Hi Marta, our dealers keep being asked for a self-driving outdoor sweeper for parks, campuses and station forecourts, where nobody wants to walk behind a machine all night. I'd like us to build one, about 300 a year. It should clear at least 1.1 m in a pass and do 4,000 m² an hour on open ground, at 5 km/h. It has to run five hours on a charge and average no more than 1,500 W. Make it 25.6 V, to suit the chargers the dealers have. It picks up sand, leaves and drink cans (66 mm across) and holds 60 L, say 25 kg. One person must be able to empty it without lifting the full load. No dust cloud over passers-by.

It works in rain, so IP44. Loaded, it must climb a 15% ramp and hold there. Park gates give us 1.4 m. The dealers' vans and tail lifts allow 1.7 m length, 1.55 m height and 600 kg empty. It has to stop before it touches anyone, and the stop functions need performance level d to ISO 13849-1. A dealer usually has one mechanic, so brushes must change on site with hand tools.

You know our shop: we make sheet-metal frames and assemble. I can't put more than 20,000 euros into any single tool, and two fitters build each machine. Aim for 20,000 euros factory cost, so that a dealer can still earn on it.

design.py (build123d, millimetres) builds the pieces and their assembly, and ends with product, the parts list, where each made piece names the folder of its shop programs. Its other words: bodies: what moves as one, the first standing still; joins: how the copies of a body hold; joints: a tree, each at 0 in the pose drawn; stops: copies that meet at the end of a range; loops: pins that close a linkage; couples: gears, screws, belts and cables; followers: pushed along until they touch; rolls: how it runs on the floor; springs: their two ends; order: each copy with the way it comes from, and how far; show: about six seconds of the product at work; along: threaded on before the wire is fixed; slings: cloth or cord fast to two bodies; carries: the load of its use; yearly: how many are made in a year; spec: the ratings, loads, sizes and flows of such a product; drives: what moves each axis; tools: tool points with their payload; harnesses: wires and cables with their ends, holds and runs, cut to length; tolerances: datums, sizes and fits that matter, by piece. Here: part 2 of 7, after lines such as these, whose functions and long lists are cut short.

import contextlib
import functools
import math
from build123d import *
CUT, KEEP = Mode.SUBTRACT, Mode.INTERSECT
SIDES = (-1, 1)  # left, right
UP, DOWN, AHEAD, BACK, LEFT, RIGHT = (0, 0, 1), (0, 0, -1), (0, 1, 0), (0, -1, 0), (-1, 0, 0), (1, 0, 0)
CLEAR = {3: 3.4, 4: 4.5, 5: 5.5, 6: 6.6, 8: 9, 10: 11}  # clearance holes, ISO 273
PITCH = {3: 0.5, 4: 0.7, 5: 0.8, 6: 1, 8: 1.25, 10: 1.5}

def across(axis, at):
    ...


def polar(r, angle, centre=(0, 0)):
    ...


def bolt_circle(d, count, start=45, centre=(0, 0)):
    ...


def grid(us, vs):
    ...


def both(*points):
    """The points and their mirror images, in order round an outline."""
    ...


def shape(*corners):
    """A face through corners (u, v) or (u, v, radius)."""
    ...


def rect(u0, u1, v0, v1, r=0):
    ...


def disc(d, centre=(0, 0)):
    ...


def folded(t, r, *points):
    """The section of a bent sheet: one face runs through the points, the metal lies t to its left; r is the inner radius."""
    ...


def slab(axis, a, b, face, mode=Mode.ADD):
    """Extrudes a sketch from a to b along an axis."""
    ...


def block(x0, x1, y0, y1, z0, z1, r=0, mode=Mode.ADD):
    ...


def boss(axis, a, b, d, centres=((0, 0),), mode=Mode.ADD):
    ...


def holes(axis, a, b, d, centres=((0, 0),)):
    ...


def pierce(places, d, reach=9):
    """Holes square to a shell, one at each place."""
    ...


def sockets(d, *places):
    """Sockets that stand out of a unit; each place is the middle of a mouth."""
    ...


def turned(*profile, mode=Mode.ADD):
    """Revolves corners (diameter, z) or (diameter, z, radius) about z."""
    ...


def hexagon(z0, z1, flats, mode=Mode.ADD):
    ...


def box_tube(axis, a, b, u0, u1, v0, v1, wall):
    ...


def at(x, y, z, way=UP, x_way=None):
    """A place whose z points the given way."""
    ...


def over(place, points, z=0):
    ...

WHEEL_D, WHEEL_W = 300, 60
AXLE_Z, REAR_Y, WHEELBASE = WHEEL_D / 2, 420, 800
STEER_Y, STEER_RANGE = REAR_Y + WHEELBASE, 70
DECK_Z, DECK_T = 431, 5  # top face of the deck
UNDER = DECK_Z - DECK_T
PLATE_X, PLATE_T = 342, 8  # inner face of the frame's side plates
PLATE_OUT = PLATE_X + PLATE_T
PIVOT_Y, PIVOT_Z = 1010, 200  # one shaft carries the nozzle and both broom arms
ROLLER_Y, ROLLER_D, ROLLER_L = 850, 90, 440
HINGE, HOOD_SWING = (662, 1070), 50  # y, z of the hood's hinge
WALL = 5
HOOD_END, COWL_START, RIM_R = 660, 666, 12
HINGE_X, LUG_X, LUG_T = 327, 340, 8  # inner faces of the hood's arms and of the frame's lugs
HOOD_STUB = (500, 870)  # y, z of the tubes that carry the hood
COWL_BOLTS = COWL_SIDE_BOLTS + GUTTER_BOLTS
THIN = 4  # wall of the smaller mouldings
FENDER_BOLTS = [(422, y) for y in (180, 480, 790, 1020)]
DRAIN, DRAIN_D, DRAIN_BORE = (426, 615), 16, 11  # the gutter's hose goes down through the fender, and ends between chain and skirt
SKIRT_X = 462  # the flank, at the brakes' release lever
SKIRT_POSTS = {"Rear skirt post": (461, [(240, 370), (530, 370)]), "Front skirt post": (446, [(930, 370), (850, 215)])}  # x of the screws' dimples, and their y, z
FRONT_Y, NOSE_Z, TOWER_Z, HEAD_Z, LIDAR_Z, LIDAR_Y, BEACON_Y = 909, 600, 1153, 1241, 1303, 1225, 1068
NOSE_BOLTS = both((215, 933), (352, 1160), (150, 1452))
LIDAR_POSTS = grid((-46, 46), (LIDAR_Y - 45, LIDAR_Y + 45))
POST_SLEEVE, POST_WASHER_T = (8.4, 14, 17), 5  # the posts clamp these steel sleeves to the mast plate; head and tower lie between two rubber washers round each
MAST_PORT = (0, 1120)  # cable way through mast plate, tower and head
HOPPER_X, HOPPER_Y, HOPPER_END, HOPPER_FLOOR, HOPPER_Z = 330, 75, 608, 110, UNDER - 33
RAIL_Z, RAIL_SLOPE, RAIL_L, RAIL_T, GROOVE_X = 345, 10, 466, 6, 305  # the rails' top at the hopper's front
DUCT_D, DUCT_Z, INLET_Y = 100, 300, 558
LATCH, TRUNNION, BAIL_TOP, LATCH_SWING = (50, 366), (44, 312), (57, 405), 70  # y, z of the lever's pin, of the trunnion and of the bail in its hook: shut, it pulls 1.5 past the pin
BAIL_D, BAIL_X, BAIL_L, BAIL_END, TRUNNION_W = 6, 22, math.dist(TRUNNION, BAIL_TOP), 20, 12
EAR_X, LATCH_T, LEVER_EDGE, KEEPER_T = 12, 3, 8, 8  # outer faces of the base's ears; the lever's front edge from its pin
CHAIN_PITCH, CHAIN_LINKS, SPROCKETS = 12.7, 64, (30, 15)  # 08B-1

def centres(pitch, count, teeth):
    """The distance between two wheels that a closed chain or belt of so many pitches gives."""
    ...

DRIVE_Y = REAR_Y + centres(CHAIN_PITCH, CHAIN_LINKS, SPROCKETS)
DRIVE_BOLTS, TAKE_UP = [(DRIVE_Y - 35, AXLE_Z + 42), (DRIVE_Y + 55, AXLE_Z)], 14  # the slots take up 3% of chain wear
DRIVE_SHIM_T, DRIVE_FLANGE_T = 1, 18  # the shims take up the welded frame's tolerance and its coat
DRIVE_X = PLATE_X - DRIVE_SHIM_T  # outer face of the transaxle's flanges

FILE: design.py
RELEASE, RELEASE_D, RELEASE_L, RELEASE_T, RELEASE_SWING = (DRIVE_Y + 79, AXLE_Z + 76), 16, 100, 6, 60  # the brakes' hand release
CHAIN_GUARD_Y, CHAIN_GUARD_L, CHAIN_GUARD_BOLTS = 545, 420, both((190, 116))
WALL_Y, WALL_T = HOPPER_END + 8, 4  # the wall that the hopper seals against
BULKHEAD_Y, BULKHEAD_T = COWL_START + WALL, 4
DOUBLER_T, EDGE_BREAK = 8, 0.4  # the sheet is doubled only where the three wheels bear on it
PAD_Z = UNDER - DOUBLER_T
SEAL_W, SEAL_H = 14, 12  # both hopper seals lie in gaps of 8: together they press with 130 N, and the hopper slides home on their flock with 145 N
SEAL_FITTED = (16, 8.4)  # width and height, squeezed
SEAL_TUBE, SEAL_X, SEAL_Y = 25, 305, (125, 587)  # the frame under the deck that the hopper's rim seals against
KING_BOLTS = bolt_circle(106, 4)
GEAR_M, GEAR_TEETH, PINION_TEETH, GEAR_Z = 2.5, 64, 20, (470, 495)
SERVO_Y = STEER_Y - GEAR_M * (GEAR_TEETH + PINION_TEETH) / 2
SERVO_POSTS = grid((-72, 72), (SERVO_Y - 38, SERVO_Y + 35))
PAD_BOLTS = [(x, STEER_Y + y) for x, y in KING_BOLTS] + SERVO_POSTS
TRAY_Z, MAT_T, PAD_T, CLAMP_T = DECK_Z + 50, 2, 10, 5  # on two bearers, so that the battery slides out over the fender
MAT_Z = TRAY_Z + 3
BATTERY_X, BATTERY_Y, BATTERY_Z = 325, (687, 879), (MAT_Z + MAT_T, 854)
HOOK_Z = BATTERY_Z[1] + PAD_T - 1  # the clamps squeeze their pads
CLAMP_FOOT, CLAMP_STUD_L, NUT_H, DECK_NUT_H = DECK_Z + 14, 50, 6.8, 6.5  # each foot is set between two nuts on a stud, 5 up or down, to suit the battery's height
STRAP_BOLTS = [(s * 361, sum(BATTERY_Y) / 2) for s in SIDES]
DECK_NUT_PILOT = 10.5  # DIN 929 M8: the collar centres the weld nut in its hole
MAST_PLATE_Z = TOWER_Z - THIN - POST_WASHER_T
MAST_Y, MAST_TOP = 1030, MAST_PLATE_Z - 8
LOOM_PORTS, LOOM_PORT = [(x, 647) for x in (-235, 0, 235)], (85, 17, 12)  # middles; half length, half width, radius


def loom_port(grown=0):
    x, y, r = (size + grown for size in LOOM_PORT)
    return rect(-x, x, -y, y, r)


DECK_PORTS, DECK_PORT_D = {"left": (-372, 195), "right": (372, 195), "servo": (40, 960), "bumper": (-35, 1395)}, 34
FRONT_PORT, TEE_AT, TEE_BOLT = (-250, 965), at(238, 1320, UNDER, DOWN), (15, 0)
CLEVIS_H, CLEVIS_W, SPINE_X = 25, 32, 110
POSTS = [(-360, BULKHEAD_Y + BULKHEAD_T + 20), (375, BULKHEAD_Y - 20)]  # they brace the bulkhead; the right one stands out of the battery's way


def deck_blank():
    notches = [Pos(x, y) * rect(*sorted((-s * DRAIN_D / 2 - s, s * 30)), -DRAIN_D / 2 - 1, DRAIN_D / 2 + 1, DRAIN_D / 2) for s, (x, y) in zip(SIDES, both(DRAIN)[::-1])]
    with BuildPart() as deck:
        slab("Z", UNDER, DECK_Z, shape(*both((342, 1482, 20), (435, 1389, 20), (435, 100, 10))))
        for opening in [rect(-250, 250, 200, 385, 20), *notches, *[Pos(*middle) * loom_port() for middle in LOOM_PORTS]]:
            slab("Z", UNDER, DECK_Z, opening, CUT)
        holes("Z", UNDER, DECK_Z, DECK_PORT_D, [*DECK_PORTS.values(), FRONT_PORT])
        pierce([TEE_AT * Pos(*TEE_BOLT)], 5)
        holes("Z", UNDER, DECK_Z, 82, [(0, STEER_Y)])
        holes("Z", UNDER, DECK_Z, CLEAR[8], both(*FENDER_BOLTS) + NOSE_BOLTS + PAD_BOLTS)
        holes("Z", UNDER, DECK_Z, DECK_NUT_PILOT, STRAP_BOLTS)
        holes("Z", UNDER, DECK_Z, 9, POSTS)  # drains
    return deck.part


def make_deck():
    with BuildPart() as deck:
        add(deck_blank())
        chamfer([edge for face in deck.faces().filter_by(Axis.Z) for edge in face.outer_wire().edges()], EDGE_BREAK)
    return deck.part


def make_steering_pad():
    """Welded under the deck, it leads the front wheel's load into both spine tubes."""
    with BuildPart() as pad:
        block(20 - SPINE_X, SPINE_X - 20, MAST_Y - 30, STEER_Y + 80, PAD_Z, UNDER, 10)
        holes("Z", PAD_Z, UNDER, 80.4, [(0, STEER_Y)])
        holes("Z", PAD_Z, UNDER, 8, PAD_BOLTS)
    return pad.part


def make_axle_doubler():
    """Inside the side plate, from the stub axle up to the hopper's rail."""
    with BuildPart() as plate:
        slab("X", -DOUBLER_T / 2, DOUBLER_T / 2, shape(*both((45, -42, 16), (115, 122, 16))))
        holes("X", -DOUBLER_T, DOUBLER_T, 32.3)
    return plate.part


def deck_grommet(outline, bores):
    """It is slit, and closes round the cables once they are laid; the slit and the lips in its bores are left off"""
    with BuildPart() as plug:
        for z0, z1, grown in ((0, 2, 3), (-DECK_T, 0, 0), (-DECK_T - 2, -DECK_T, 0.8)):
            slab("Z", z0, z1, outline(grown))
        for x, d in bores:
            holes("Z", -DECK_T - 2, 2, d, [(x, 0)])
    return plug.part


LOOM_BORES = [{"front": (-5, 19), "lift": (50, 14)},  # x from the port's middle, and diameter
              {"left broom": (8, 9), "roller": (30, 9), "steering": (52, 9), "right broom": (74, 9)},
              {"hose": (-67, 9), "left phases": (-41, 14), "left encoder": (-7, 9), "right phases": (27, 14), "right encoder": (61, 9)}]


def make_left_deck_grommet():
    return deck_grommet(loom_port, LOOM_BORES[0].values())


def make_middle_deck_grommet():
    return deck_grommet(loom_port, LOOM_BORES[1].values())


def make_right_deck_grommet():
    return deck_grommet(loom_port, LOOM_BORES[2].values())


def round_port(grown):
    return disc(DECK_PORT_D + 2 * grown)


def make_small_deck_grommet():
    return deck_grommet(round_port, [(0, 13)])


def make_front_deck_grommet():
    return deck_grommet(round_port, [(0, 19)])


def release_slot():
    r = RELEASE_D / 2 + 1
    return Pos(*RELEASE) * rect(-r - 3, r + TAKE_UP, -r, r, r)


def make_side_plate():
    with BuildPart() as plate:
        slab("X", -PLATE_T / 2, PLATE_T / 2, shape((135, UNDER), (1120, UNDER), (1120, 380, 20), (1040, 165, 30), (960, 100, 30), (240, 100, 20)))
        slab("X", -PLATE_T, PLATE_T, rect(DRIVE_Y - 19, DRIVE_Y + 18 + TAKE_UP, 50, AXLE_Z + 18, 18), CUT)
        for y, z in DRIVE_BOLTS:
            slab("X", -PLATE_T, PLATE_T, rect(y - 8, y + 5.5 + TAKE_UP, z - 5.5, z + 5.5, 5.5), CUT)  # slots, to tension the chain
        slab("X", -PLATE_T, PLATE_T, release_slot(), CUT)
        holes("X", -PLATE_T, PLATE_T, 32.3, [(REAR_Y, AXLE_Z)])
        holes("X", -PLATE_T, PLATE_T, 20.3, [(PIVOT_Y, PIVOT_Z)])
        holes("X", -PLATE_T, PLATE_T, 6, [(CHAIN_GUARD_Y + y, z) for y, z in CHAIN_GUARD_BOLTS])
    return plate.part


def make_chain_guard():
    """A trough under the chain; tyre and skirt shut its outer side."""
    with BuildPart() as guard:
        slab("Y", -CHAIN_GUARD_L / 2, CHAIN_GUARD_L / 2, folded(2, 2, (0, 128), (0, 74), (38, 74), (38, 96)))
        holes("X", 0, 2, CLEAR[6], CHAIN_GUARD_BOLTS)
    return guard.part


def make_duct_wall():
    with BuildPart() as wall:
        block(-PLATE_X, PLATE_X, WALL_Y, WALL_Y + WALL_T, 100, UNDER)
        holes("Y", WALL_Y, WALL_Y + WALL_T, DUCT_D + 0.3, [(0, DUCT_Z)])
    return wall.part


SPIGOT_L = 46


def make_hose_spigot():
    with BuildPart() as spigot:
        boss("Z", 0, SPIGOT_L, DUCT_D)
        holes("Z", 0, SPIGOT_L, DUCT_D - 4)
    return spigot.part


def make_seal_side_tube():
    with BuildPart() as tube:
        box_tube("Y", SEAL_Y[0] - SEAL_TUBE, SEAL_Y[1] + SEAL_TUBE, -SEAL_TUBE / 2, SEAL_TUBE / 2, UNDER - SEAL_TUBE, UNDER, 3)
    return tube.part


def make_seal_cross_tube():
    with BuildPart() as tube:
        box_tube("X", -SEAL_X, SEAL_X, -SEAL_TUBE / 2, SEAL_TUBE / 2, UNDER - SEAL_TUBE, UNDER, 3)
    return tube.part


def make_spine_tube():
    with BuildPart() as tube:
        box_tube("Y", WALL_Y + WALL_T, 1440, -20, 20, UNDER - 60, UNDER, 3)
    return tube.part


def make_hopper_rail():
    with BuildPart() as rail:
        slab("Z", -RAIL_T / 2, RAIL_T / 2, shape((PLATE_X, 0), (GROOVE_X + 4, 0), (GROOVE_X + 4, 25 - RAIL_L, 10), (GROOVE_X + 11, -RAIL_L, 4), (PLATE_X, -RAIL_L, 4)))
    return rail.part


def make_latch_keeper():
    """A hook on the rear cross tube, for the latch's bail."""
    (y, z), root, r = BAIL_TOP, SEAL_Y[0] - SEAL_TUBE, BAIL_D / 2 + 0.04
    with BuildPart() as keeper:
        slab("X", -KEEPER_T / 2, KEEPER_T / 2, shape((root, DECK_Z - 1), (root - 18, DECK_Z - 1, 8), (y + 7, z - r, 6), (y - r, z - r, r), (y - r, z + 5, 2), (y - 12, z + 5, 4), (y - 12, HOPPER_Z, 9),
                                                     (HOPPER_Y - 2, HOPPER_Z, 6), (root, UNDER - SEAL_TUBE + 5)))
    return keeper.part


def on_bulkhead(x, z):
    return at(x, BULKHEAD_Y, z, BACK)


# What hangs on the bulkhead: x, z of its middle, and its screws.
CONTROLLER_BOLTS, SMALL_BOLTS, COMPUTER_BOLTS = grid((-76, 76), (-40, 40)), [(-42, 0), (42, 0)], grid((-96, 96), (-40, 40))
BOARD_W, BOARD_H, BOARD_T, BOARD_LIFT = 170, 110, 1.6, 10
BOARD_BOLTS = grid((-79, 0, 79), (-49, 49))
SAFETY_BOLTS = [(0, -42), (0, 42)]
WALL_UNITS = {"Traction controller": ((245, 610), CONTROLLER_BOLTS), "Brush controller": ((30, 610), CONTROLLER_BOLTS), "Contactor": ((185, 785), SMALL_BOLTS),
              "Control fuse": ((190, 950), SMALL_BOLTS), "Minus block": ((300, 790), SMALL_BOLTS), "Safety controller": ((140, 880), SAFETY_BOLTS),
              "Navigation computer": ((-292, 680), COMPUTER_BOLTS)}
BOARD = (-140, 860)
MAIN_FUSE, BATTERY_PORT = (165, 917), (290, 910)  # the fuse is on the battery's side


def make_bulkhead():
    span, shoulder = (BULKHEAD_Y, BULKHEAD_Y + BULKHEAD_T), LUG_X + LUG_T + 2
    with BuildPart() as plate:
        slab("Y", *span, shape(*both((382, DECK_Z), (382, 494, 6), (435, 494, 6), (435, 935, 20), (shoulder, 978, 6), (shoulder, 1018))))
        for (x, z), bolts in [*WALL_UNITS.values(), (MAIN_FUSE, SMALL_BOLTS)]:
            holes("Y", *span, 5, [(x + u, z + v) for u, v in bolts])
        holes("Y", *span, 3, [(BOARD[0] + u, BOARD[1] + v) for u, v in BOARD_BOLTS])
        holes("Y", *span, 6, COWL_BOLTS)
        holes("Y", *span, 50, [BATTERY_PORT])
    return plate.part


POST_TOP = 885


def make_bulkhead_post():
    with BuildPart() as post:
        box_tube("Z", DECK_Z, POST_TOP, -20, 20, -20, 20, 3)
    return post.part


def make_post_plug():
    with BuildPart() as plug:
        block(-20, 20, -20, 20, 0, 4, 6)
        block(-17.1, 17.1, -17.1, 17.1, -14, 0, 3.1)
        block(-14, 14, -14, 14, -14, 0, 2, CUT)
    return plug.part


ARM_LEAN = math.degrees(math.atan2(HINGE[1] - HOOD_STUB[1], HINGE[0] - HOOD_STUB[0]))
HOOD_STOP, HOOD_STOP_OPEN = (polar(-26, ARM_LEAN - swing, HINGE) for swing in (0, HOOD_SWING))  # a screw head on the hood's arm meets the lug's horn


def make_hinge_lug():
    front, tip, horn = BULKHEAD_Y + BULKHEAD_T, HOOD_STOP_OPEN[0] - 6, HOOD_STOP_OPEN[1] + 5
    with BuildPart() as lug:
        slab("X", -LUG_T / 2, LUG_T / 2, shape((front, 965), (front + 20, 980, 6), (front + 20, 1035, 20), (HINGE[0] + 8, horn + 10, 14), (tip, horn + 10, 6), (tip, horn), (HINGE[0] - 16, horn, 2), (HINGE[0] - 14, HINGE[1] - 6, 12), (front, 1025, 10)))
        holes("X", -LUG_T, LUG_T, 10, [HINGE])
    return lug.part


STRUT_FOOT, STRUT_TOP, STRUT_X, TIE_BAR = (300, 505), (535, 915), HINGE_X - 10, (578, 966)


def make_strut_lug():
    y, z = STRUT_FOOT
    with BuildPart() as lug:
        slab("X", -LUG_T / 2, LUG_T / 2, shape((y - 35, DECK_Z), (y + 30, DECK_Z), (y + 12, z + 12, 10), (y - 12, z + 12, 10)))
        holes("X", -LUG_T, LUG_T, 6, [STRUT_FOOT])
    return lug.part


def make_mast():
    with BuildPart() as mast:
        box_tube("Z", DECK_Z, MAST_TOP, -40, 40, MAST_Y - 20, MAST_Y + 20, 4)
    return mast.part


def make_mast_plate():
    with BuildPart() as plate:
        block(-58, 58, MAST_Y - 28, LIDAR_Y + 56, MAST_TOP, MAST_PLATE_Z, 10)
        holes("Z", MAST_TOP, TOWER_Z, 8, LIDAR_POSTS)
        holes("Z", MAST_TOP, TOWER_Z, 36, [MAST_PORT])
        holes("Z", MAST_TOP, TOWER_Z, 12, [(0, MAST_Y)])  # vent
    return plate.part


def make_clevis():
    half = CLEVIS_W / 2
    with BuildPart() as clevis:
        block(-14, 14, -half, half, 0, CLEVIS_H + 10)
        block(-14, 14, 3 - half, half - 3, 3, CLEVIS_H + 10, mode=CUT)
        holes("Y", -half, half, 8.3, [(0, CLEVIS_H)])
    return clevis.part


POST_THREAD = 16


def tapped_end(z, way, d, depth):
    """A tapped hole on the axis, going in from z; the drill runs on past the thread."""
    core, tip = round(d - PITCH[d], 1), depth + 4 * PITCH[d]
    turned((0, z), (d, z), (d, z + way * depth), (core, z + way * depth), (core, z + way * tip), (0, z + way * (tip + 0.3 * core)), mode=CUT)


def skirt_post(name):
    length = SKIRT_POSTS[name][0] - THIN - PLATE_OUT
    with BuildPart() as post:
        boss("Z", 0, length, 20)
        tapped_end(length, -1, 6, POST_THREAD)
    return post.part


def make_rear_skirt_post():
    return skirt_post("Rear skirt post")


def make_front_skirt_post():
    return skirt_post("Front skirt post")


def make_battery_bearer():
    with BuildPart() as tube:
        box_tube("Y", *BATTERY_Y, -25, 25, DECK_Z, TRAY_Z, 3)
    return tube.part


def make_battery_tray():
    y0, y1 = BATTERY_Y
    with BuildPart() as tray:
        slab("X", -BATTERY_X, BATTERY_X, folded(3, 3, (y0 - 6, TRAY_Z + 40), (y0 - 6, TRAY_Z), (y1 + 6, TRAY_Z), (y1 + 6, TRAY_Z + 40)))
    return tray.part


BUMPER_Y, BUMPER_Z, BUMPER_T, EDGE_Z = 1476, 335, 5, 393
BUMPER = both((432, BUMPER_Y - 92), (340, BUMPER_Y))  # its wings stand before the broom motors
EDGE_BOLTS = [at(s * x, BUMPER_Y - back, EDGE_Z, (s * (back > 0), 1, 0), UP) for s in SIDES for x, back in ((170, 0), (395, 55))]
EDGE_PORT, JETS = (-40, EDGE_Z), both((315, 350))  # x, z; a jet over the leading edge of each broom
SCAN_Y, SCAN_Z = 1430, 180  # raised brooms cut this plane only behind the scanner, where no field is
FRONT_SCANNER_AT, FRONT_SCANNER_BOLTS, FRONT_SCANNER_PORT = Pos(0, SCAN_Y, SCAN_Z + 90), grid((-38, 38), (-30, 5)), (-12, -22)
GUARD_X, GUARD_Y, GUARD_Z, GUARD_T, TOW_EYE = 60, (SCAN_Y - 46, SCAN_Y + 62), 150, 6, (1462, 300)


def make_bumper():
    with BuildPart() as bumper:
        slab("Z", BUMPER_Z, UNDER, folded(BUMPER_T, 10, *BUMPER))
        pierce(EDGE_BOLTS, CLEAR[6])
        holes("Y", BUMPER_Y - BUMPER_T, BUMPER_Y, 14, [EDGE_PORT])
        holes("Y", BUMPER_Y - BUMPER_T, BUMPER_Y, 10, JETS)
    return bumper.part


def make_scanner_bracket():
    """A shelf between the guards; the scanner slides in under it from the front."""
    x, y = FRONT_SCANNER_PORT
    with BuildPart() as bracket:
        block(-GUARD_X, GUARD_X, -50, 30, 0, BUMPER_T)
        holes("Z", 0, BUMPER_T, CLEAR[6], FRONT_SCANNER_BOLTS)
        block(x - 10, x + 10, y - 10, 60, 0, BUMPER_T, 10, CUT)
    return bracket.part


def make_scanner_guard():
    """One on each side of the scanner, welded to deck and bumper. It looks out through their notches; the holes take a tow strap."""
    (rear, front), bumper = GUARD_Y, BUMPER_Y - BUMPER_T
    with BuildPart() as guard:
        slab("X", -GUARD_T / 2, GUARD_T / 2, shape((rear, UNDER), (bumper, UNDER, 6), (bumper, BUMPER_Z), (front, BUMPER_Z, 12), (front, GUARD_Z, 6), (rear, GUARD_Z, 6)))
        slab("X", -GUARD_T, GUARD_T, rect(SCAN_Y - 6, front + 20, SCAN_Z - 10, SCAN_Z + 10, 8), CUT)
        holes("X", -GUARD_T, GUARD_T, 26, [TOW_EYE])
    return guard.part


def make_scanner_skid():
    with BuildPart() as skid:
        block(-GUARD_X, GUARD_X, *GUARD_Y, GUARD_Z, GUARD_Z + GUARD_T)
        holes("Z", GUARD_Z, GUARD_Z + GUARD_T, 40, [(0, SCAN_Y)])  # drain
    return skid.part


def make_safety_edge():
    with BuildPart() as edge:
        with BuildLine() as path:
            FilletPolyline((0, BUMPER_Y), *BUMPER[1::-1], radius=10 + BUMPER_T)
        sweep(across("X", 0) * shape((BUMPER_Y, EDGE_Z - 25), (BUMPER_Y + 30, EDGE_Z - 21, 16), (BUMPER_Y + 30, EDGE_Z + 21, 16), (BUMPER_Y, EDGE_Z + 25)), Pos(0, 0, EDGE_Z) * path.wire())
        mirror(about=Plane.YZ)
        pierce(EDGE_BOLTS, 6, 14)
    return edge.part


def make_spray_jet():
    with BuildPart() as jet:
        hexagon(0, 8, 14)
        turned((0, -14), (10, -14), (10, 14), (6, 16), (0, 16))
        holes("Z", -14, 9, 2)
        holes("Z", 9, 10, 0.3)  # 5 L an hour at 4 bar; the pump runs one second in five, so the tank's 10 L last a shift
        block(-5, 5, -1, 5, 10, 12, mode=CUT)  # turns the fan of water down
    return jet.part


TEE_PORTS = {"in": at(0, 20, 8, AHEAD), "right": at(0, -20, 8, BACK), "left": at(-20, 0, 8, LEFT)}


def make_hose_tee():
    with BuildPart() as tee:
        block(-7, 22, -7, 7, 0, 4, 3)
        block(-10, 7, -10, 10, 0, 15)
        sockets(12, *TEE_PORTS.values())
        pierce(TEE_PORTS.values(), 4, 21)
        holes("Z", 0, 4, CLEAR[5], [TEE_BOLT])
    return tee.part


TIE_H = 10


def make_tie_bridge():
    with BuildPart() as bridge:
        slab("Y", -10, 10, folded(2, 1, *both((15, 2), (8, 2), (8, TIE_H))))
    return bridge.part


def make_tie_saddle():
    with BuildPart() as saddle:
        block(-11, 11, -8, 8, 0, TIE_H, 4)
        block(-7, 7, -8, 8, 2, TIE_H - 2.5, mode=CUT)
    return saddle.part


def hollow_seal(path):
    """A hollow D section, squeezed as it is fitted, on a closed path in the plane z = 0, with its flat back on that plane."""
    w, h = SEAL_FITTED
    with BuildPart() as seal:
        for wall, mode in ((0, Mode.ADD), (1.5, CUT)):
            section = shape(*both((w / 2 - wall, wall), (w / 2 - wall, h - wall, 5 - wall)))
            sweep(Plane(path @ 0, x_dir=Vector(UP).cross(path % 0), z_dir=path % 0) * section, path, mode=mode)
    return seal.part


def make_hopper_seal():
    return hollow_seal(rect(-SEAL_X - 11, SEAL_X + 11, SEAL_Y[0] - SEAL_TUBE / 2, SEAL_Y[1] + 9, 20).outer_wire())


def make_duct_seal():
    return hollow_seal(disc(DUCT_D + 24).outer_wire())


# ---------------------------------------------------------------- wheels and traction
HUB_X, HUB_L, HUB_FACES, HUB_PILOT, HUB_BOLTS = 370, 66, (7, 58), 62, bolt_circle(80, 4)
BEARING = (25, 52, 15)  # 6205
SEAT_GRIP = 0.015  # outer rings sit in M7 bores
HUB_SEAT = BEARING[1] - SEAT_GRIP
TYRE_MID = 52  # along the hub
SPROCKET_T = 7.2
CHAIN_X = HUB_X + HUB_FACES[0] - SPROCKET_T / 2
SHAFT_D, KEY_W, KEY_L, KEY_OVER, KEY_PLAY = 20, 6, 22, 2.8, 0.07  # the small motors' shafts; keys to DIN 6885
HALF_SHAFT_D, HALF_SHAFT_SEAT, DRIVE_KEY, KEY_DEPTH, BIG_KEY_OVER = 25, 45, (8, 7, 40), {6: 3.5, 8: 4}, 3.3
FORK_X = HUB_L
HUB_OUTSIDE = [(HUB_PILOT - 1, 0), (HUB_PILOT, 0.5), (HUB_PILOT, HUB_FACES[0]), (96, HUB_FACES[0]), (98, HUB_FACES[0] + 1), (98, HUB_FACES[1] - 1), (96, HUB_FACES[1]), (HUB_PILOT, HUB_FACES[1]), (HUB_PILOT, HUB_L - 0.5), (HUB_PILOT - 1, HUB_L)]
HUB_BORE = [(53, 0), (HUB_SEAT, 0.5), (HUB_SEAT, BEARING[2]), (46, BEARING[2]), (46, HUB_L - BEARING[2]), (HUB_SEAT, HUB_L - BEARING[2]), (HUB_SEAT, HUB_L - 0.5), (53, HUB_L)]
STUB = [(30, PLATE_X - DOUBLER_T - HUB_X), (32, PLATE_X - DOUBLER_T - HUB_X + 1), (32, 0), (25, 0), (25, HUB_L - 1.5), (23, HUB_L - 0.5)]
FRONT_AXLE = [(23, TYRE_MID - FORK_X + 0.3), (25, TYRE_MID - FORK_X + 1.3), (25, HUB_L), (32, HUB_L), (32, TYRE_MID + FORK_X - 1), (30, TYRE_MID + FORK_X)]
END_THREAD = 22


def make_wheel_hub():
    with BuildPart() as hub:
        turned(*HUB_OUTSIDE, *HUB_BORE[::-1])
        holes("Z", 0, HUB_L, 8.5, HUB_BOLTS)
        holes("Z", 0, HUB_FACES[0] + 20, 10, HUB_BOLTS)
        holes("Z", HUB_FACES[1] - 20, HUB_L, 10, HUB_BOLTS)
    return hub.part


def make_stub_axle():
    with BuildPart() as axle:
        turned((0, STUB[0][1]), *STUB, (0, STUB[-1][1]))
        tapped_end(STUB[-1][1], -1, 10, END_THREAD)
    return axle.part


def make_front_axle():
    with BuildPart() as axle:
        turned((0, FRONT_AXLE[0][1]), *FRONT_AXLE, (0, FRONT_AXLE[-1][1]))
        tapped_end(FRONT_AXLE[0][1], 1, 10, END_THREAD)
        tapped_end(FRONT_AXLE[-1][1], -1, 10, END_THREAD)
    return axle.part


def sleeve(bore, outside, length):
    with BuildPart() as part:
        boss("Z", 0, length, outside)
        holes("Z", 0, length, bore)
    return part.part


SPACER = (26, 32)


def make_bearing_spacer():
    return sleeve(*SPACER, HUB_L - 2 * BEARING[2])


def make_axle_collar():
    return sleeve(*SPACER, FORK_X - TYRE_MID)


def ball_track(ball, mode=Mode.ADD):
    with Locations((0, 0, BEARING[2] / 2)):
        Torus(19.5, ball / 2, mode=mode)


def make_wheel_bearing_inner_ring():
    with BuildPart() as ring:
        add(sleeve(BEARING[0], 33.6, BEARING[2]))
        ball_track(8, CUT)
    return ring.part


def make_wheel_bearing_outer_ring():
    """With its balls and both seals."""
    with BuildPart() as ring:
        add(sleeve(33.8, *BEARING[1:]))
        ball_track(7.8)
    return ring.part


RIM_D = 200


def make_wheel_rim():
    z0, z1, face = TYRE_MID - WHEEL_W / 2, TYRE_MID + WHEEL_W / 2, HUB_FACES[1]
    with BuildPart() as rim:
        turned((HUB_PILOT + 0.2, face), (RIM_D - 10, face, 5), (RIM_D - 10, z0), (RIM_D, z0), (RIM_D, z1), (RIM_D - 10, z1), (RIM_D - 10, face + 6, 5), (HUB_PILOT + 0.2, face + 6))
        holes("Z", z0, z1, CLEAR[10], HUB_BOLTS)
        holes("Z", z0, z1, 26, bolt_circle(142, 8, 0))
    return rim.part


def make_tyre():
    z0, z1 = TYRE_MID - WHEEL_W / 2, TYRE_MID + WHEEL_W / 2
    with BuildPart() as tyre:
        turned((RIM_D, z0), (WHEEL_D, z0, 14), (WHEEL_D, z1, 14), (RIM_D, z1))
        for z in (TYRE_MID - 12, TYRE_MID + 8):
            turned((WHEEL_D - 8, z), (WHEEL_D + 2, z), (WHEEL_D + 2, z + 4), (WHEEL_D - 8, z + 4), mode=CUT)
    return tyre.part


def chain_radius(teeth):
    return CHAIN_PITCH / 2 / math.sin(math.pi / teeth)


def chain_pins():
    """The rollers' places, clockwise from the top of the wheel's sprocket, which is the origin."""
    (n1, n2), far = SPROCKETS, (DRIVE_Y - REAR_Y, 0)
    r1, r2 = chain_radius(n1), chain_radius(n2)
    lean = math.degrees(math.asin((r1 - r2) / far[0]))
    wrap = n2 * (0.5 - lean / 180)
    run = (CHAIN_LINKS - wrap - n1 * (0.5 + lean / 180)) / 2
    return [polar(k * CHAIN_PITCH, -lean, polar(r1, 90 - lean)) if k < run else
            polar(r2, 90 - lean - (k - run) * 360 / n2, far) if k < run + wrap else
            polar((k - run - wrap) * CHAIN_PITCH, 180 + lean, polar(r2, lean - 90, far)) if k < 2 * run + wrap else
            polar(r1, lean - 90 - (k - 2 * run - wrap) * 360 / n1) for k in range(CHAIN_LINKS)]


def sprocket_teeth(teeth, z, roller):
    """A toothed plate, with one gap at the given roller."""
    r = chain_radius(teeth)
    boss("Z", z, z + SPROCKET_T, 2 * r + 5.4)
    gap = shape((r + 4, 5.9), (r - 4.3, 3.5, 4.3), (r - 4.3, -3.5, 4.3), (r + 4, -5.9))
    start = math.degrees(math.atan2(roller[1], roller[0]))
    extrude([Pos(0, 0, z) * Rot(0, 0, start + 360 * k / teeth) * gap for k in range(teeth)], SPROCKET_T, dir=UP, mode=CUT)


def keyway(z0, z1, bore=SHAFT_D, w=KEY_W, over=KEY_OVER):
    holes("Z", z0, z1, bore)
    block(0, bore / 2 + over, -(w + KEY_PLAY) / 2, (w + KEY_PLAY) / 2, z0, z1, mode=CUT)


def make_wheel_sprocket():
    with BuildPart() as sprocket:
        sprocket_teeth(SPROCKETS[0], -SPROCKET_T / 2, chain_pins()[-5])
        holes("Z", -5, 5, HUB_PILOT + 0.1)
        holes("Z", -5, 5, CLEAR[10], HUB_BOLTS)
    return sprocket.part


SEAT_L = 25  # of the hubs on the small motors' shafts


def make_drive_sprocket():
    x, y = chain_pins()[23]
    with BuildPart() as sprocket:
        sprocket_teeth(SPROCKETS[1], 0, (x - DRIVE_Y + REAR_Y, y))
        boss("Z", 0, HALF_SHAFT_SEAT, 44)
        keyway(0, HALF_SHAFT_SEAT, HALF_SHAFT_D, DRIVE_KEY[0], BIG_KEY_OVER)
    return sprocket.part


def loop_outline(r1, r2, distance):
    """What a band round two wheels encloses."""
    lean, far = math.degrees(math.asin((r1 - r2) / distance)), (distance, 0)
    a, b, c, d = polar(r1, 90 - lean), polar(r2, 90 - lean, far), polar(r2, lean - 90, far), polar(r1, lean - 90)
    return Face(Wire([Edge.make_line(a, b), Edge.make_three_point_arc(b, (distance + r2, 0), c), Edge.make_line(c, d), Edge.make_three_point_arc(d, (-r1, 0), a)]))


def make_chain():
    r1, r2 = map(chain_radius, SPROCKETS)
    with BuildPart() as chain:
        for s in SIDES:
            slab("Z", s * 3.9, s * 7.2, loop_outline(r1 + 5.5, r2 + 5.5, DRIVE_Y - REAR_Y))
        slab("Z", -8, 8, loop_outline(r1 - 5.5, r2 - 5.5, DRIVE_Y - REAR_Y), CUT)
        boss("Z", -4, 4, 8.4, chain_pins())
    return chain.part


def motor_shaft(back, d=SHAFT_D, seat=SEAT_L, key=(KEY_W, KEY_W, KEY_L), thread=8):
    """The output of a gear motor: a shoulder at z = 0, a keyed seat above it, a tapped end; it reaches back into its case."""
    w, _, length = key
    with BuildPart() as shaft:
        turned((0, -back), (d + 5, -back), (d + 5, 0), (d, 0), (d, seat - 1), (d - 1, seat - 0.5), (0, seat - 0.5))
        slab("X", d / 2 - KEY_DEPTH[w], d, rect(-w / 2, w / 2, (seat - length) / 2, (seat + length) / 2, w / 2), CUT)
        holes("Z", seat - 20, seat, thread)
    return shaft.part


def parallel_key(w, h, length):
    with BuildPart() as key:
        slab("X", 0, h, rect(-w / 2, w / 2, -length / 2, length / 2, w / 2))
    return key.part


def make_shaft_key():
    return parallel_key(KEY_W, KEY_W, KEY_L)


def make_kingpin_key():
    return parallel_key(*KING_KEY)


def make_drive_key():
    return parallel_key(*DRIVE_KEY)


def make_half_shaft():
    return motor_shaft(90, HALF_SHAFT_D, HALF_SHAFT_SEAT, DRIVE_KEY, 10)


TRACTION_MOTOR = (DRIVE_Y + 17, AXLE_Z + 128)
TRACTION_LEADS = {name: LOOM_PORTS[2][0] + x for name, (x, _) in LOOM_BORES[2].items() if name != "hose"}
TRACTION_GLANDS = {name: at(x, LOOM_PORTS[2][1], 354) for name, x in TRACTION_LEADS.items()}


def make_transaxle():
    """Each half shaft has a motor, gears and brake of its own."""
    axle = [(DRIVE_Y, AXLE_Z)]
    with BuildPart() as case:
        boss("X", 0, DRIVE_X, 50, axle)
        slab("X", DRIVE_X - DRIVE_FLANGE_T, DRIVE_X, Pos(*axle[0]) * shape((-50, -28, 12), (-50, 57, 12), (-20, 57, 12), (70, 12, 12), (70, -28, 12)))
        holes("X", CHAIN_X - 94, DRIVE_X, HALF_SHAFT_D + 5.2, axle)
        holes("X", DRIVE_X - DRIVE_FLANGE_T, DRIVE_X, 10, DRIVE_BOLTS)
        boss("X", 68, 155, 84, axle)  # second stage
        boss("X", 68, 155, 108, [TRACTION_MOTOR])  # first stage
        slab("X", 72, 150, shape((DRIVE_Y - 38, AXLE_Z), (DRIVE_Y + 38, AXLE_Z), (TRACTION_MOTOR[0] + 50, TRACTION_MOTOR[1]), (TRACTION_MOTOR[0] - 50, TRACTION_MOTOR[1])))
        boss("X", 155, 290, 116, [TRACTION_MOTOR])  # motor
        boss("X", 290, 322, 90, [TRACTION_MOTOR])  # brake
        slab("X", 296, 314, Pos(*RELEASE) * Rot(0, 0, 140) * rect(-12, 50, -12, 12, 12))  # its release cam's case
        holes("X", 296, 314, 12, [RELEASE])
        boss("X", 322, 336, 56, [TRACTION_MOTOR])  # encoder
        mirror(about=Plane.YZ)
        block(178, 312, 632, 705, TRACTION_MOTOR[1] + 20, 348, 5)  # terminal box
        sockets(22, *TRACTION_GLANDS.values())
    return case.part


def make_transaxle_shim():
    """Hangs on its screw, between flange and side plate"""
    r = CLEAR[10] / 2
    with BuildPart() as shim:
        slab("X", -DRIVE_SHIM_T / 2, DRIVE_SHIM_T / 2, rect(-15, 15, -20, 25, 4))
        slab("X", -DRIVE_SHIM_T, DRIVE_SHIM_T, rect(-r, r, -30, r, r), CUT)
    return shim.part


RELEASE_PIN, RELEASE_END = PLATE_X - 12, SKIRT_X + 20


def make_brake_release_shaft():
    """Turned over its detent it lifts both brakes, so that the machine can be pushed; its switch opens their circuits, and the controller will not drive."""
    with BuildPart() as shaft:
        boss("Z", -316, PLATE_X - 3, 11.9)
        for s in SIDES:
            boss("Z", s * 290, s * 295.8, 20)
        holes("Y", -8, 8, 4, [(0, RELEASE_PIN)])
    return shaft.part


def make_brake_release_tube():
    with BuildPart() as tube:
        boss("Z", RELEASE_PIN - 10, RELEASE_END, RELEASE_D)
        holes("Z", 0, RELEASE_END, 12)
        holes("Y", -8, 8, 4, [(0, RELEASE_PIN)])
    return tube.part


def make_brake_release_lever():
    """It trails close to the skirt, where no twig can lift it."""
    with BuildPart() as lever:
        slab("Y", -RELEASE_T / 2, RELEASE_T / 2, shape((-RELEASE_D / 2, SKIRT_X + 4), (-RELEASE_D / 2, RELEASE_END), (-RELEASE_L, RELEASE_END, 7), (-RELEASE_L, SKIRT_X + 4, 7)))
    return lever.part


def make_release_tube_plug():
    with BuildPart() as plug:
        turned((0, 3), (RELEASE_D, 3, 2), (RELEASE_D, 0), (12.5, 0), (12.5, -9), (11, -11), (8, -11), (8, 0), (0, 0))
    return plug.part

def make_brake_release_pin():
    return sleeve(2.4, 4, RELEASE_D)


# ---------------------------------------------------------------- steering
CROWN_Z, CROWN_T = 316, 12
TAPER = (30, 62, 17.25)  # 30206
KING_SEATS = (352, 455)  # backs of the two inner rings
KING_D, KING_WAIST, KING_GEAR_D = TAPER[0] + 0.012, TAPER[0] - 0.4, TAPER[0] - 0.015  # both inner rings are pressed on ground m5 seats; the gear slides on
KING_RELIEF = [(KING_D, KING_SEATS[0] + 18), (KING_WAIST, KING_SEATS[0] + 21), (KING_WAIST, KING_SEATS[1] - 22), (KING_D, KING_SEATS[1] - 19)]
KINGPIN = [(43, CROWN_Z), (45, CROWN_Z + 1), (45, KING_SEATS[0] - 1.5), (43, KING_SEATS[0]), (KING_D, KING_SEATS[0]), *KING_RELIEF, (KING_D, KING_SEATS[1] - 1),
           (KING_GEAR_D, KING_SEATS[1]), (KING_GEAR_D, GEAR_Z[1] - 1.5), (28, GEAR_Z[1] - 0.5)]
KING_KEY, KING_KEY_Z = (8, 7, 36), (KING_SEATS[1] + GEAR_Z[1] - 1) / 2  # DIN 6885
GEAR_BOSS = [(43, KING_SEATS[1]), (45, KING_SEATS[1] + 2), (45, GEAR_Z[0])]  # the upper seal runs on it
HOUSING_Z, HOUSING_SEAT = (338, KING_SEATS[1] + 11), TAPER[1] - SEAT_GRIP
HOUSING_OUTSIDE = [(78, HOUSING_Z[0]), (80, HOUSING_Z[0] + 1), (80, PAD_Z - 12), (126, PAD_Z - 12), (128, PAD_Z - 11), (128, PAD_Z - 1), (126, PAD_Z), (80, PAD_Z), (80, HOUSING_Z[1] - 1), (78, HOUSING_Z[1])]
HOUSING_BORE = [(63, HOUSING_Z[0]), (HOUSING_SEAT, HOUSING_Z[0] + 1), (HOUSING_SEAT, KING_SEATS[0] + TAPER[2]), (55, KING_SEATS[0] + TAPER[2]),
                (55, KING_SEATS[1] - TAPER[2]), (HOUSING_SEAT, KING_SEATS[1] - TAPER[2]), (HOUSING_SEAT, HOUSING_Z[1] - 1), (63, HOUSING_Z[1])]
SERVO_Z, SERVO_BOLTS = DECK_Z + 70 + 8, grid((-40, 40), (-40, 40))
SERVO_EDGE, SERVO_SOCKETS = SERVO_Y + 50, {"power": at(18, 15, 246), "bus": at(-18, 15, 246)}
STOP_ANGLE = math.degrees(math.acos((SERVO_EDGE + 8 - STEER_Y) / 62)) - STEER_RANGE - 3
STEER_STOPS = [polar(62, 90 + s * STOP_ANGLE) for s in SIDES]  # two screw heads meet the servo plate 3 degrees past the range


def make_fork_crown():
    with BuildPart() as crown:
        block(-FORK_X - 16, FORK_X + 16, -50, 50, CROWN_Z, CROWN_Z + CROWN_T, 6)
        holes("Z", CROWN_Z, CROWN_Z + CROWN_T, 45.3)
    return crown.part


def make_fork_leg():
    with BuildPart() as leg:
        slab("X", -5, 5, shape(*both((44, CROWN_Z), (24, AXLE_Z - 26, 22))))
        holes("X", -5, 5, CLEAR[10], [(0, AXLE_Z)])
    return leg.part


def make_kingpin():
    w, _, length = KING_KEY
    with BuildPart() as pin:
        turned((0, CROWN_Z), *KINGPIN, (0, KINGPIN[-1][1]))
        tapped_end(KINGPIN[-1][1], -1, 10, END_THREAD)
        slab("X", TAPER[0] / 2 - KEY_DEPTH[w], 20, rect(-w / 2, w / 2, KING_KEY_Z - length / 2, KING_KEY_Z + length / 2, w / 2), CUT)
    return pin.part


def make_steering_housing():
    with BuildPart() as housing:
        turned(*HOUSING_OUTSIDE, *HOUSING_BORE[::-1])
        holes("Z", PAD_Z - 12, PAD_Z, CLEAR[8], KING_BOLTS)
    return housing.part


KINGPIN_BEARING_BORE = 30  # bore
KINGPIN_BEARING_OD = 62  # outside diameter
KINGPIN_BEARING_T = 17.25  # width in all, back to back
KINGPIN_BEARING_B = 16  # width of the inner ring
KINGPIN_BEARING_CW = 14  # width of the outer ring
KINGPIN_BEARING_RI = 1  # inner ring: corner radius at the back, smallest
KINGPIN_BEARING_RO = 1.0  # outer ring: corner radius at the back, smallest
KINGPIN_BEARING_ROLLER = 7.5  # roller diameter, middle
KINGPIN_BEARING_N = 16  # rollers
KINGPIN_BEARING_ANGLE = 13.856  # outer raceway from the axis
KINGPIN_BEARING_LEAN = 11.927  # roller axis from the shaft's axis
KINGPIN_BEARING_APEX = -100.123  # height where the cones meet
KINGPIN_BEARING_S = 111.295  # from there to the roller's middle


def make_kingpin_bearing_outer_ring():
    slope = math.tan(math.radians(KINGPIN_BEARING_ANGLE))
    with BuildPart() as ring:
        Cylinder(KINGPIN_BEARING_OD / 2, KINGPIN_BEARING_CW, align=(Align.CENTER, Align.CENTER, Align.MIN))
        fillet(ring.edges().filter_by(GeomType.CIRCLE).sort_by(Axis.Z)[0], KINGPIN_BEARING_RO)
        Cone(0.04 - KINGPIN_BEARING_APEX * slope, 0.04 + (KINGPIN_BEARING_CW - KINGPIN_BEARING_APEX) * slope, KINGPIN_BEARING_CW, align=(Align.CENTER, Align.CENTER, Align.MIN), mode=Mode.SUBTRACT)
    return ring.part


def make_kingpin_bearing_inner_ring():
    half = math.radians(KINGPIN_BEARING_ANGLE - KINGPIN_BEARING_LEAN)  # the roller's own taper
    slope = math.tan(math.radians(KINGPIN_BEARING_LEAN) - half)
    long = 0.68 * KINGPIN_BEARING_B
    low, high = KINGPIN_BEARING_T - 0.87 * KINGPIN_BEARING_B, KINGPIN_BEARING_T - 0.19 * KINGPIN_BEARING_B  # the raceway lies between two ribs
    r_low, r_high = (low - KINGPIN_BEARING_APEX) * slope + 0.05, (high - KINGPIN_BEARING_APEX) * slope + 0.05
    cage = (KINGPIN_BEARING_BORE + KINGPIN_BEARING_OD) / 4 + 0.2 * KINGPIN_BEARING_ROLLER
    flare = 0.41 * KINGPIN_BEARING_B * math.tan(math.radians(KINGPIN_BEARING_LEAN))
    with BuildPart() as ring:
        with Locations((0, 0, (low + high) / 2)):
            Cone(cage - flare, cage + flare, 0.82 * KINGPIN_BEARING_B)
            Cone(cage - flare - 0.12 * KINGPIN_BEARING_ROLLER, cage + flare - 0.12 * KINGPIN_BEARING_ROLLER, 0.82 * KINGPIN_BEARING_B, mode=Mode.SUBTRACT)
        with Locations(*[Rot(0, 0, 360 * k / KINGPIN_BEARING_N) * Pos(0, 0, KINGPIN_BEARING_APEX) * Rot(0, KINGPIN_BEARING_LEAN, 0) * Pos(0, 0, KINGPIN_BEARING_S) for k in range(KINGPIN_BEARING_N)]):
            Cone((KINGPIN_BEARING_S - long / 2) * math.tan(half), (KINGPIN_BEARING_S + long / 2) * math.tan(half), long)
        with BuildSketch(Plane.XZ):
            Polygon((KINGPIN_BEARING_BORE / 2, KINGPIN_BEARING_T - KINGPIN_BEARING_B), (r_low + 0.12 * KINGPIN_BEARING_ROLLER, KINGPIN_BEARING_T - KINGPIN_BEARING_B), (r_low + 0.12 * KINGPIN_BEARING_ROLLER, low), (r_low, low), (r_high, high),
                    (r_high + 0.35 * KINGPIN_BEARING_ROLLER, high), (r_high + 0.35 * KINGPIN_BEARING_ROLLER, KINGPIN_BEARING_T), (KINGPIN_BEARING_BORE / 2, KINGPIN_BEARING_T), align=None)
        revolve(axis=Axis.Z)
        fillet(ring.edges().filter_by(GeomType.CIRCLE).group_by(Axis.Z)[-1].sort_by(SortBy.RADIUS)[0], KINGPIN_BEARING_RI)
    return ring.part


def make_kingpin_washer():
    return sleeve(CLEAR[10], 44, 4)


def make_kingpin_shim():
    return sleeve(CLEAR[10], 26, GEAR_Z[1] - KINGPIN[-1][1])


def make_kingpin_seal():
    with BuildPart() as seal:
        turned((45, 0), (62, 0), (62, 7), (58, 7), (58, 2), (49, 2), (49, 6), (45, 6))
    return seal.part


BACKLASH = 0.15


def gear_outline(teeth):
    """Involute teeth of 20 degrees; a tooth points along +x."""
    pitch = GEAR_M * teeth / 2
    base, tip, root = pitch * math.cos(math.radians(20)), pitch + GEAR_M, pitch - 1.25 * GEAR_M
    involute = lambda r: math.sqrt(max(r * r / base / base - 1, 0)) - math.acos(min(base / r, 1))
    half = lambda r: math.degrees((math.pi * GEAR_M / 2 - BACKLASH) / 2 / pitch + involute(pitch) - involute(r))
    radii = [root + (tip - root) * k / 5 for k in range(6)]
    edges = []
    for k in range(teeth):
        a = 360 * k / teeth
        rise, fall = [polar(r, a - half(r)) for r in radii], [polar(r, a + half(r)) for r in radii[::-1]]
        edges += [Edge.make_spline([Vector(p) for p in rise]), Edge.make_three_point_arc(rise[-1], polar(tip, a), fall[0]), Edge.make_spline([Vector(p) for p in fall]),
                  Edge.make_three_point_arc(fall[-1], polar(root, a + 180 / teeth), polar(root, a + 360 / teeth - half(root)))]
    return Face(Wire(edges))


def make_steering_gear():
    with BuildPart() as gear:
        slab("Z", *GEAR_Z, gear_outline(GEAR_TEETH))
        turned((0, KING_SEATS[1]), *GEAR_BOSS, (0, GEAR_Z[0]))
        keyway(KING_SEATS[1], GEAR_Z[1], TAPER[0], KING_KEY[0], BIG_KEY_OVER)
        holes("Z", *GEAR_Z, 10, STEER_STOPS)
    return gear.part


def make_steering_pinion():
    with BuildPart() as pinion:
        slab("Z", 0, SEAT_L, gear_outline(PINION_TEETH))
        keyway(0, SEAT_L)
    return pinion.part


def make_servo_plate():
    with BuildPart() as plate:
        block(-86, 86, SERVO_Y - 52, SERVO_EDGE, SERVO_Z - 8, SERVO_Z, 8)
        holes("Z", 0, SERVO_Z, 60.3, [(0, SERVO_Y)])
        holes("Z", 0, SERVO_Z, 8, [(x, SERVO_Y + y) for x, y in SERVO_BOLTS])
        holes("Z", 0, SERVO_Z, CLEAR[8], SERVO_POSTS)
    return plate.part


def make_servo_spacer():
    return sleeve(8.4, 20, SERVO_Z - 8 - DECK_Z)


def make_steering_servo():
    with BuildPart() as case:
        block(-50, 50, -50, 50, 0, 8, 8)
        boss("Z", -5, 0, 60)
        boss("Z", 8, 105, 84)  # planetary gearbox
        block(-31, 31, -31, 31, 105, 195, 7)  # motor
        block(-36, 36, -31, 40, 195, 240, 5)  # encoder and driver
        sockets(16, *SERVO_SOCKETS.values())
        holes("Z", -5, 30, 25.2)
        holes("Z", 0, 10, CLEAR[8], SERVO_BOLTS)
    return case.part


def make_steering_servo_shaft():
    return motor_shaft(43.8)


# ---------------------------------------------------------------- nozzle, roller and duct
NOZZLE_X, NOZZLE_Z, NOZZLE_T, CHEEK_T, NOZZLE_SWING = 225, 125, 5, 6, (-11.4, 17)  # the roller reaches 28 below the ground line, and lifts 54
NOZZLE_Y, THROAT_Y, RAMP_LEAN = (ROLLER_Y - 67, ROLLER_Y + 160), ROLLER_Y + 85, 25  # the roller throws litter up a ramp, the front flap and wall, into the hose
FLAP_Z, RAMP_L, FLAP_EDGE = 49, 54, 12  # screw line of the rear flap; the front wall; the walls' margin under the screws
FLAPS_AT = [at(0, NOZZLE_Y[0], FLAP_Z, BACK), at(0, *polar(RAMP_L - FLAP_EDGE, -90 - RAMP_LEAN, (NOZZLE_Y[1], NOZZLE_Z)), (0, *polar(1, -RAMP_LEAN)), LEFT)]
BAFFLE_T, PARTITION_Y, PARTITION_H, PARTITION_LEAN, FUNNEL_SLOPE = 3, THROAT_Y - DUCT_D / 2, 66, 15, 13
PARTITION_AT = Pos(0, PARTITION_Y, NOZZLE_Z - NOZZLE_T) * Rot(PARTITION_LEAN, 0, 0)
CHEEK_OUT = NOZZLE_X + CHEEK_T
ROLLER = (ROLLER_Y, ROLLER_D / 2 + 0.5)
PULLEYS, BELT_TEETH, BELT_X, BELT_LEAN = (28, 14), 80, 262, 71  # HTD 5M
BELT_SPAN = centres(5, BELT_TEETH, PULLEYS)
ROLLER_MOTOR = polar(BELT_SPAN, BELT_LEAN, ROLLER)
ROLLER_MOTOR_BOLTS, FLANGE_BOLTS = bolt_circle(56, 4), [(-26.5, 0), (26.5, 0)]
FLAP_BOLTS = [(x, 0) for x in (-195, -65, 65, 195)]
SLEEVE_L = 69  # the screws of belt guard and fan clamp through these sleeves
ROLLER_PIN = 205  # drives the brush by a slot in the end of its core
END_PLATE_BOLTS = [(ROLLER_Y - 54, 70), (ROLLER_Y, 108), (ROLLER_Y + 54, 70)]
BELT_GUARD, BELT_GUARD_W, BELT_GUARD_BOLTS = [(899, 16, 2), (946, 210, 36), (869, 232, 36), (795, 23, 2)], SLEEVE_L, [(834, 100), (906, 85)]
BOSS_D, BUSH_D, BUSH_SEAT, BOSS_L = 30, 23, 22, 105
NOZZLE_RAM, RELIEF_Y = (-170, 910), 865


def make_nozzle_housing():
    rear, front = NOZZLE_Y
    with BuildPart() as housing:
        slab("X", -NOZZLE_X, NOZZLE_X, folded(NOZZLE_T, NOZZLE_T, polar(RAMP_L, -90 - RAMP_LEAN, (front, NOZZLE_Z)), (front, NOZZLE_Z), (rear, NOZZLE_Z), (rear, FLAP_Z - FLAP_EDGE)))
        holes("Z", NOZZLE_Z - NOZZLE_T, NOZZLE_Z, DUCT_D + 0.3, [(0, THROAT_Y)])
        for place in FLAPS_AT:
            pierce(over(place, FLAP_BOLTS), 5, NOZZLE_T + 1)
    return housing.part


def make_nozzle_partition():
    """Strips the roller, and parts its room from the throat."""
    with BuildPart() as plate:
        block(-NOZZLE_X, NOZZLE_X, -BAFFLE_T, 0, -PARTITION_H, 0)
    return plate.part


def make_funnel_plate():
    """Lowers the throat's roof toward a cheek. The air comes in under the cheeks at 20 m/s, and keeps 8 m/s on its way along the ground to the hose."""
    run = NOZZLE_X - DUCT_D / 2
    length, fall = run / math.cos(math.radians(FUNNEL_SLOPE)), run * math.tan(math.radians(FUNNEL_SLOPE))
    rear = lambda depth: PARTITION_Y + (depth + BAFFLE_T) * math.tan(math.radians(PARTITION_LEAN))
    front = lambda depth: NOZZLE_Y[1] - (depth + BAFFLE_T + NOZZLE_T) * math.tan(math.radians(RAMP_LEAN)) - NOZZLE_T / math.cos(math.radians(RAMP_LEAN))
    with BuildPart() as plate:
        slab("Z", -BAFFLE_T / 2, BAFFLE_T / 2, shape((0, rear(0)), (length, rear(fall)), (length, front(fall)), (0, front(0), 16)))
    return plate.part


CHEEK = (-CHEEK_T / 2, CHEEK_T / 2)


def cheek_plate(opening):
    """Its lower edge is a skid, which rides up over lips and stones; it rises to the rear, and clears the ground until the tufts are worn to half."""
    rear, front = NOZZLE_Y[0] - 5, NOZZLE_Y[1]
    slab("X", *CHEEK, shape((rear, 25, 16), (950, 12, 40), (front, 70, 20), (front, 150, 20), (PIVOT_Y + 24, 182, 18), (PIVOT_Y + 24, 228, 20), (855, 228, 30), (rear, 132, 10)))
    slab("X", *CHEEK, rect(ROLLER_Y - opening / 2, ROLLER_Y + opening / 2, -opening, ROLLER[1] + opening / 2, opening / 2), CUT)
    holes("X", *CHEEK, BOSS_D + 0.3, [(PIVOT_Y, PIVOT_Z)])


def make_left_nozzle_cheek():
    """A worn brush slides out through it, under the skirt."""
    with BuildPart() as cheek:
        cheek_plate(ROLLER_D + 4)
        holes("X", *CHEEK, 6, END_PLATE_BOLTS)
    return cheek.part


def make_right_nozzle_cheek():
    with BuildPart() as cheek:
        cheek_plate(ROLLER_SHAFT[0] + 3)
        holes("X", *CHEEK, 32, [ROLLER_MOTOR])
        holes("X", *CHEEK, CLEAR[6], [(ROLLER_MOTOR[0] + u, ROLLER_MOTOR[1] + v) for u, v in ROLLER_MOTOR_BOLTS])  # oversize, to tension the belt
        holes("X", *CHEEK, 6, [(ROLLER_Y + u, ROLLER[1]) for u, _ in FLANGE_BOLTS] + BELT_GUARD_BOLTS)
    return cheek.part


def make_roller_end_plate():
    with BuildPart() as plate:
        slab("X", *CHEEK, rect(ROLLER_Y - 66, ROLLER_Y + 66, 23, 120, 10))
        holes("X", *CHEEK, 26, [ROLLER])
        holes("X", *CHEEK, CLEAR[6], END_PLATE_BOLTS)
        holes("X", *CHEEK, 6, [(ROLLER_Y + u, ROLLER[1]) for u, _ in FLANGE_BOLTS])
    return plate.part


def make_belt_guard():
    with BuildPart() as guard:
        slab("X", 0, BELT_GUARD_W, folded(2, 2, *BELT_GUARD[:-1], polar(0.7, BELT_LEAN, BELT_GUARD[-1])))
    return guard.part


def make_belt_guard_floor():
    with BuildPart() as floor:
        slab("X", 0, BELT_GUARD_W + 2, folded(2, 0, BELT_GUARD[0], BELT_GUARD[-1]))
    return floor.part


def make_belt_guard_lid():
    with BuildPart() as lid:
        slab("X", 0, 2, shape(*[(y, z, r + 2) for y, z, r in BELT_GUARD]))
        holes("X", 0, 2, CLEAR[6], BELT_GUARD_BOLTS)
    return lid.part


def make_spacer_sleeve():
    return sleeve(6.4, 10, SLEEVE_L)


def pivot_tube(length):
    with BuildPart() as tube:
        add(sleeve(BUSH_D - 1, BOSS_D, length))
        holes("Z", 0, BUSH_SEAT, BUSH_D)
        holes("Z", length - BUSH_SEAT, length, BUSH_D)
    return tube.part


def make_nozzle_pivot_tube():
    return pivot_tube(2 * CHEEK_OUT)


def make_broom_pivot_tube():
    return pivot_tube(BOSS_L)


def flanged_bush(bore, outside, flange, length):
    with BuildPart() as bush:
        turned((bore, -length), (outside - 1, -length), (outside, 1 - length), (outside, 0), (flange, 0), (flange, 1.5), (bore, 1.5))
    return bush.part


def make_pivot_bush():
    return flanged_bush(20.1, BUSH_D, 30, 20)


def make_hinge_bush():
    return flanged_bush(12.1, 14, 20, 7.5)


def tapped_bar(d, length, thread):
    with BuildPart() as bar:
        boss("Z", -length / 2, length / 2, d)
        for s in SIDES:
            tapped_end(s * length / 2, -s, thread, END_THREAD)
    return bar.part


def make_pivot_shaft():
    return tapped_bar(20, 2 * PLATE_OUT, 10)


def make_nozzle_flap():
    with BuildPart() as flap:
        block(1 - NOZZLE_X, NOZZLE_X - 1, -46, 11, 0, 3, 3)
        holes("Z", 0, 3, CLEAR[5], FLAP_BOLTS)
    return flap.part


def make_litter_flap():
    """It trails down to the ground: grit cannot fly out under it, and its fingers lift over a can."""
    with BuildPart() as flap:
        block(1 - NOZZLE_X, NOZZLE_X - 1, -92, 11, 0, 3, 3)
        for x in range(-180, 181, 45):
            block(x - 1.5, x + 1.5, -100, -12, 0, 3, 1, CUT)
        holes("Z", 0, 3, CLEAR[5], FLAP_BOLTS)
    return flap.part


def make_flap_strip():
    with BuildPart() as strip:
        block(5 - NOZZLE_X, NOZZLE_X - 5, -10, 10, 0, 3, 3)
        holes("Z", 0, 3, CLEAR[5], FLAP_BOLTS)
    return strip.part


ROLLER_SHAFT = (15, -258, BELT_X + 24)  # diameter, ends
ROLLER_TWIST = 180  # of a row of tufts, from the middle to an end


def make_roller_shaft():
    d, z0, z1 = ROLLER_SHAFT
    with BuildPart() as shaft:
        boss("Z", z0, z1, d)
        holes("Y", -d, d, 4, [(0, ROLLER_PIN)])
    return shaft.part
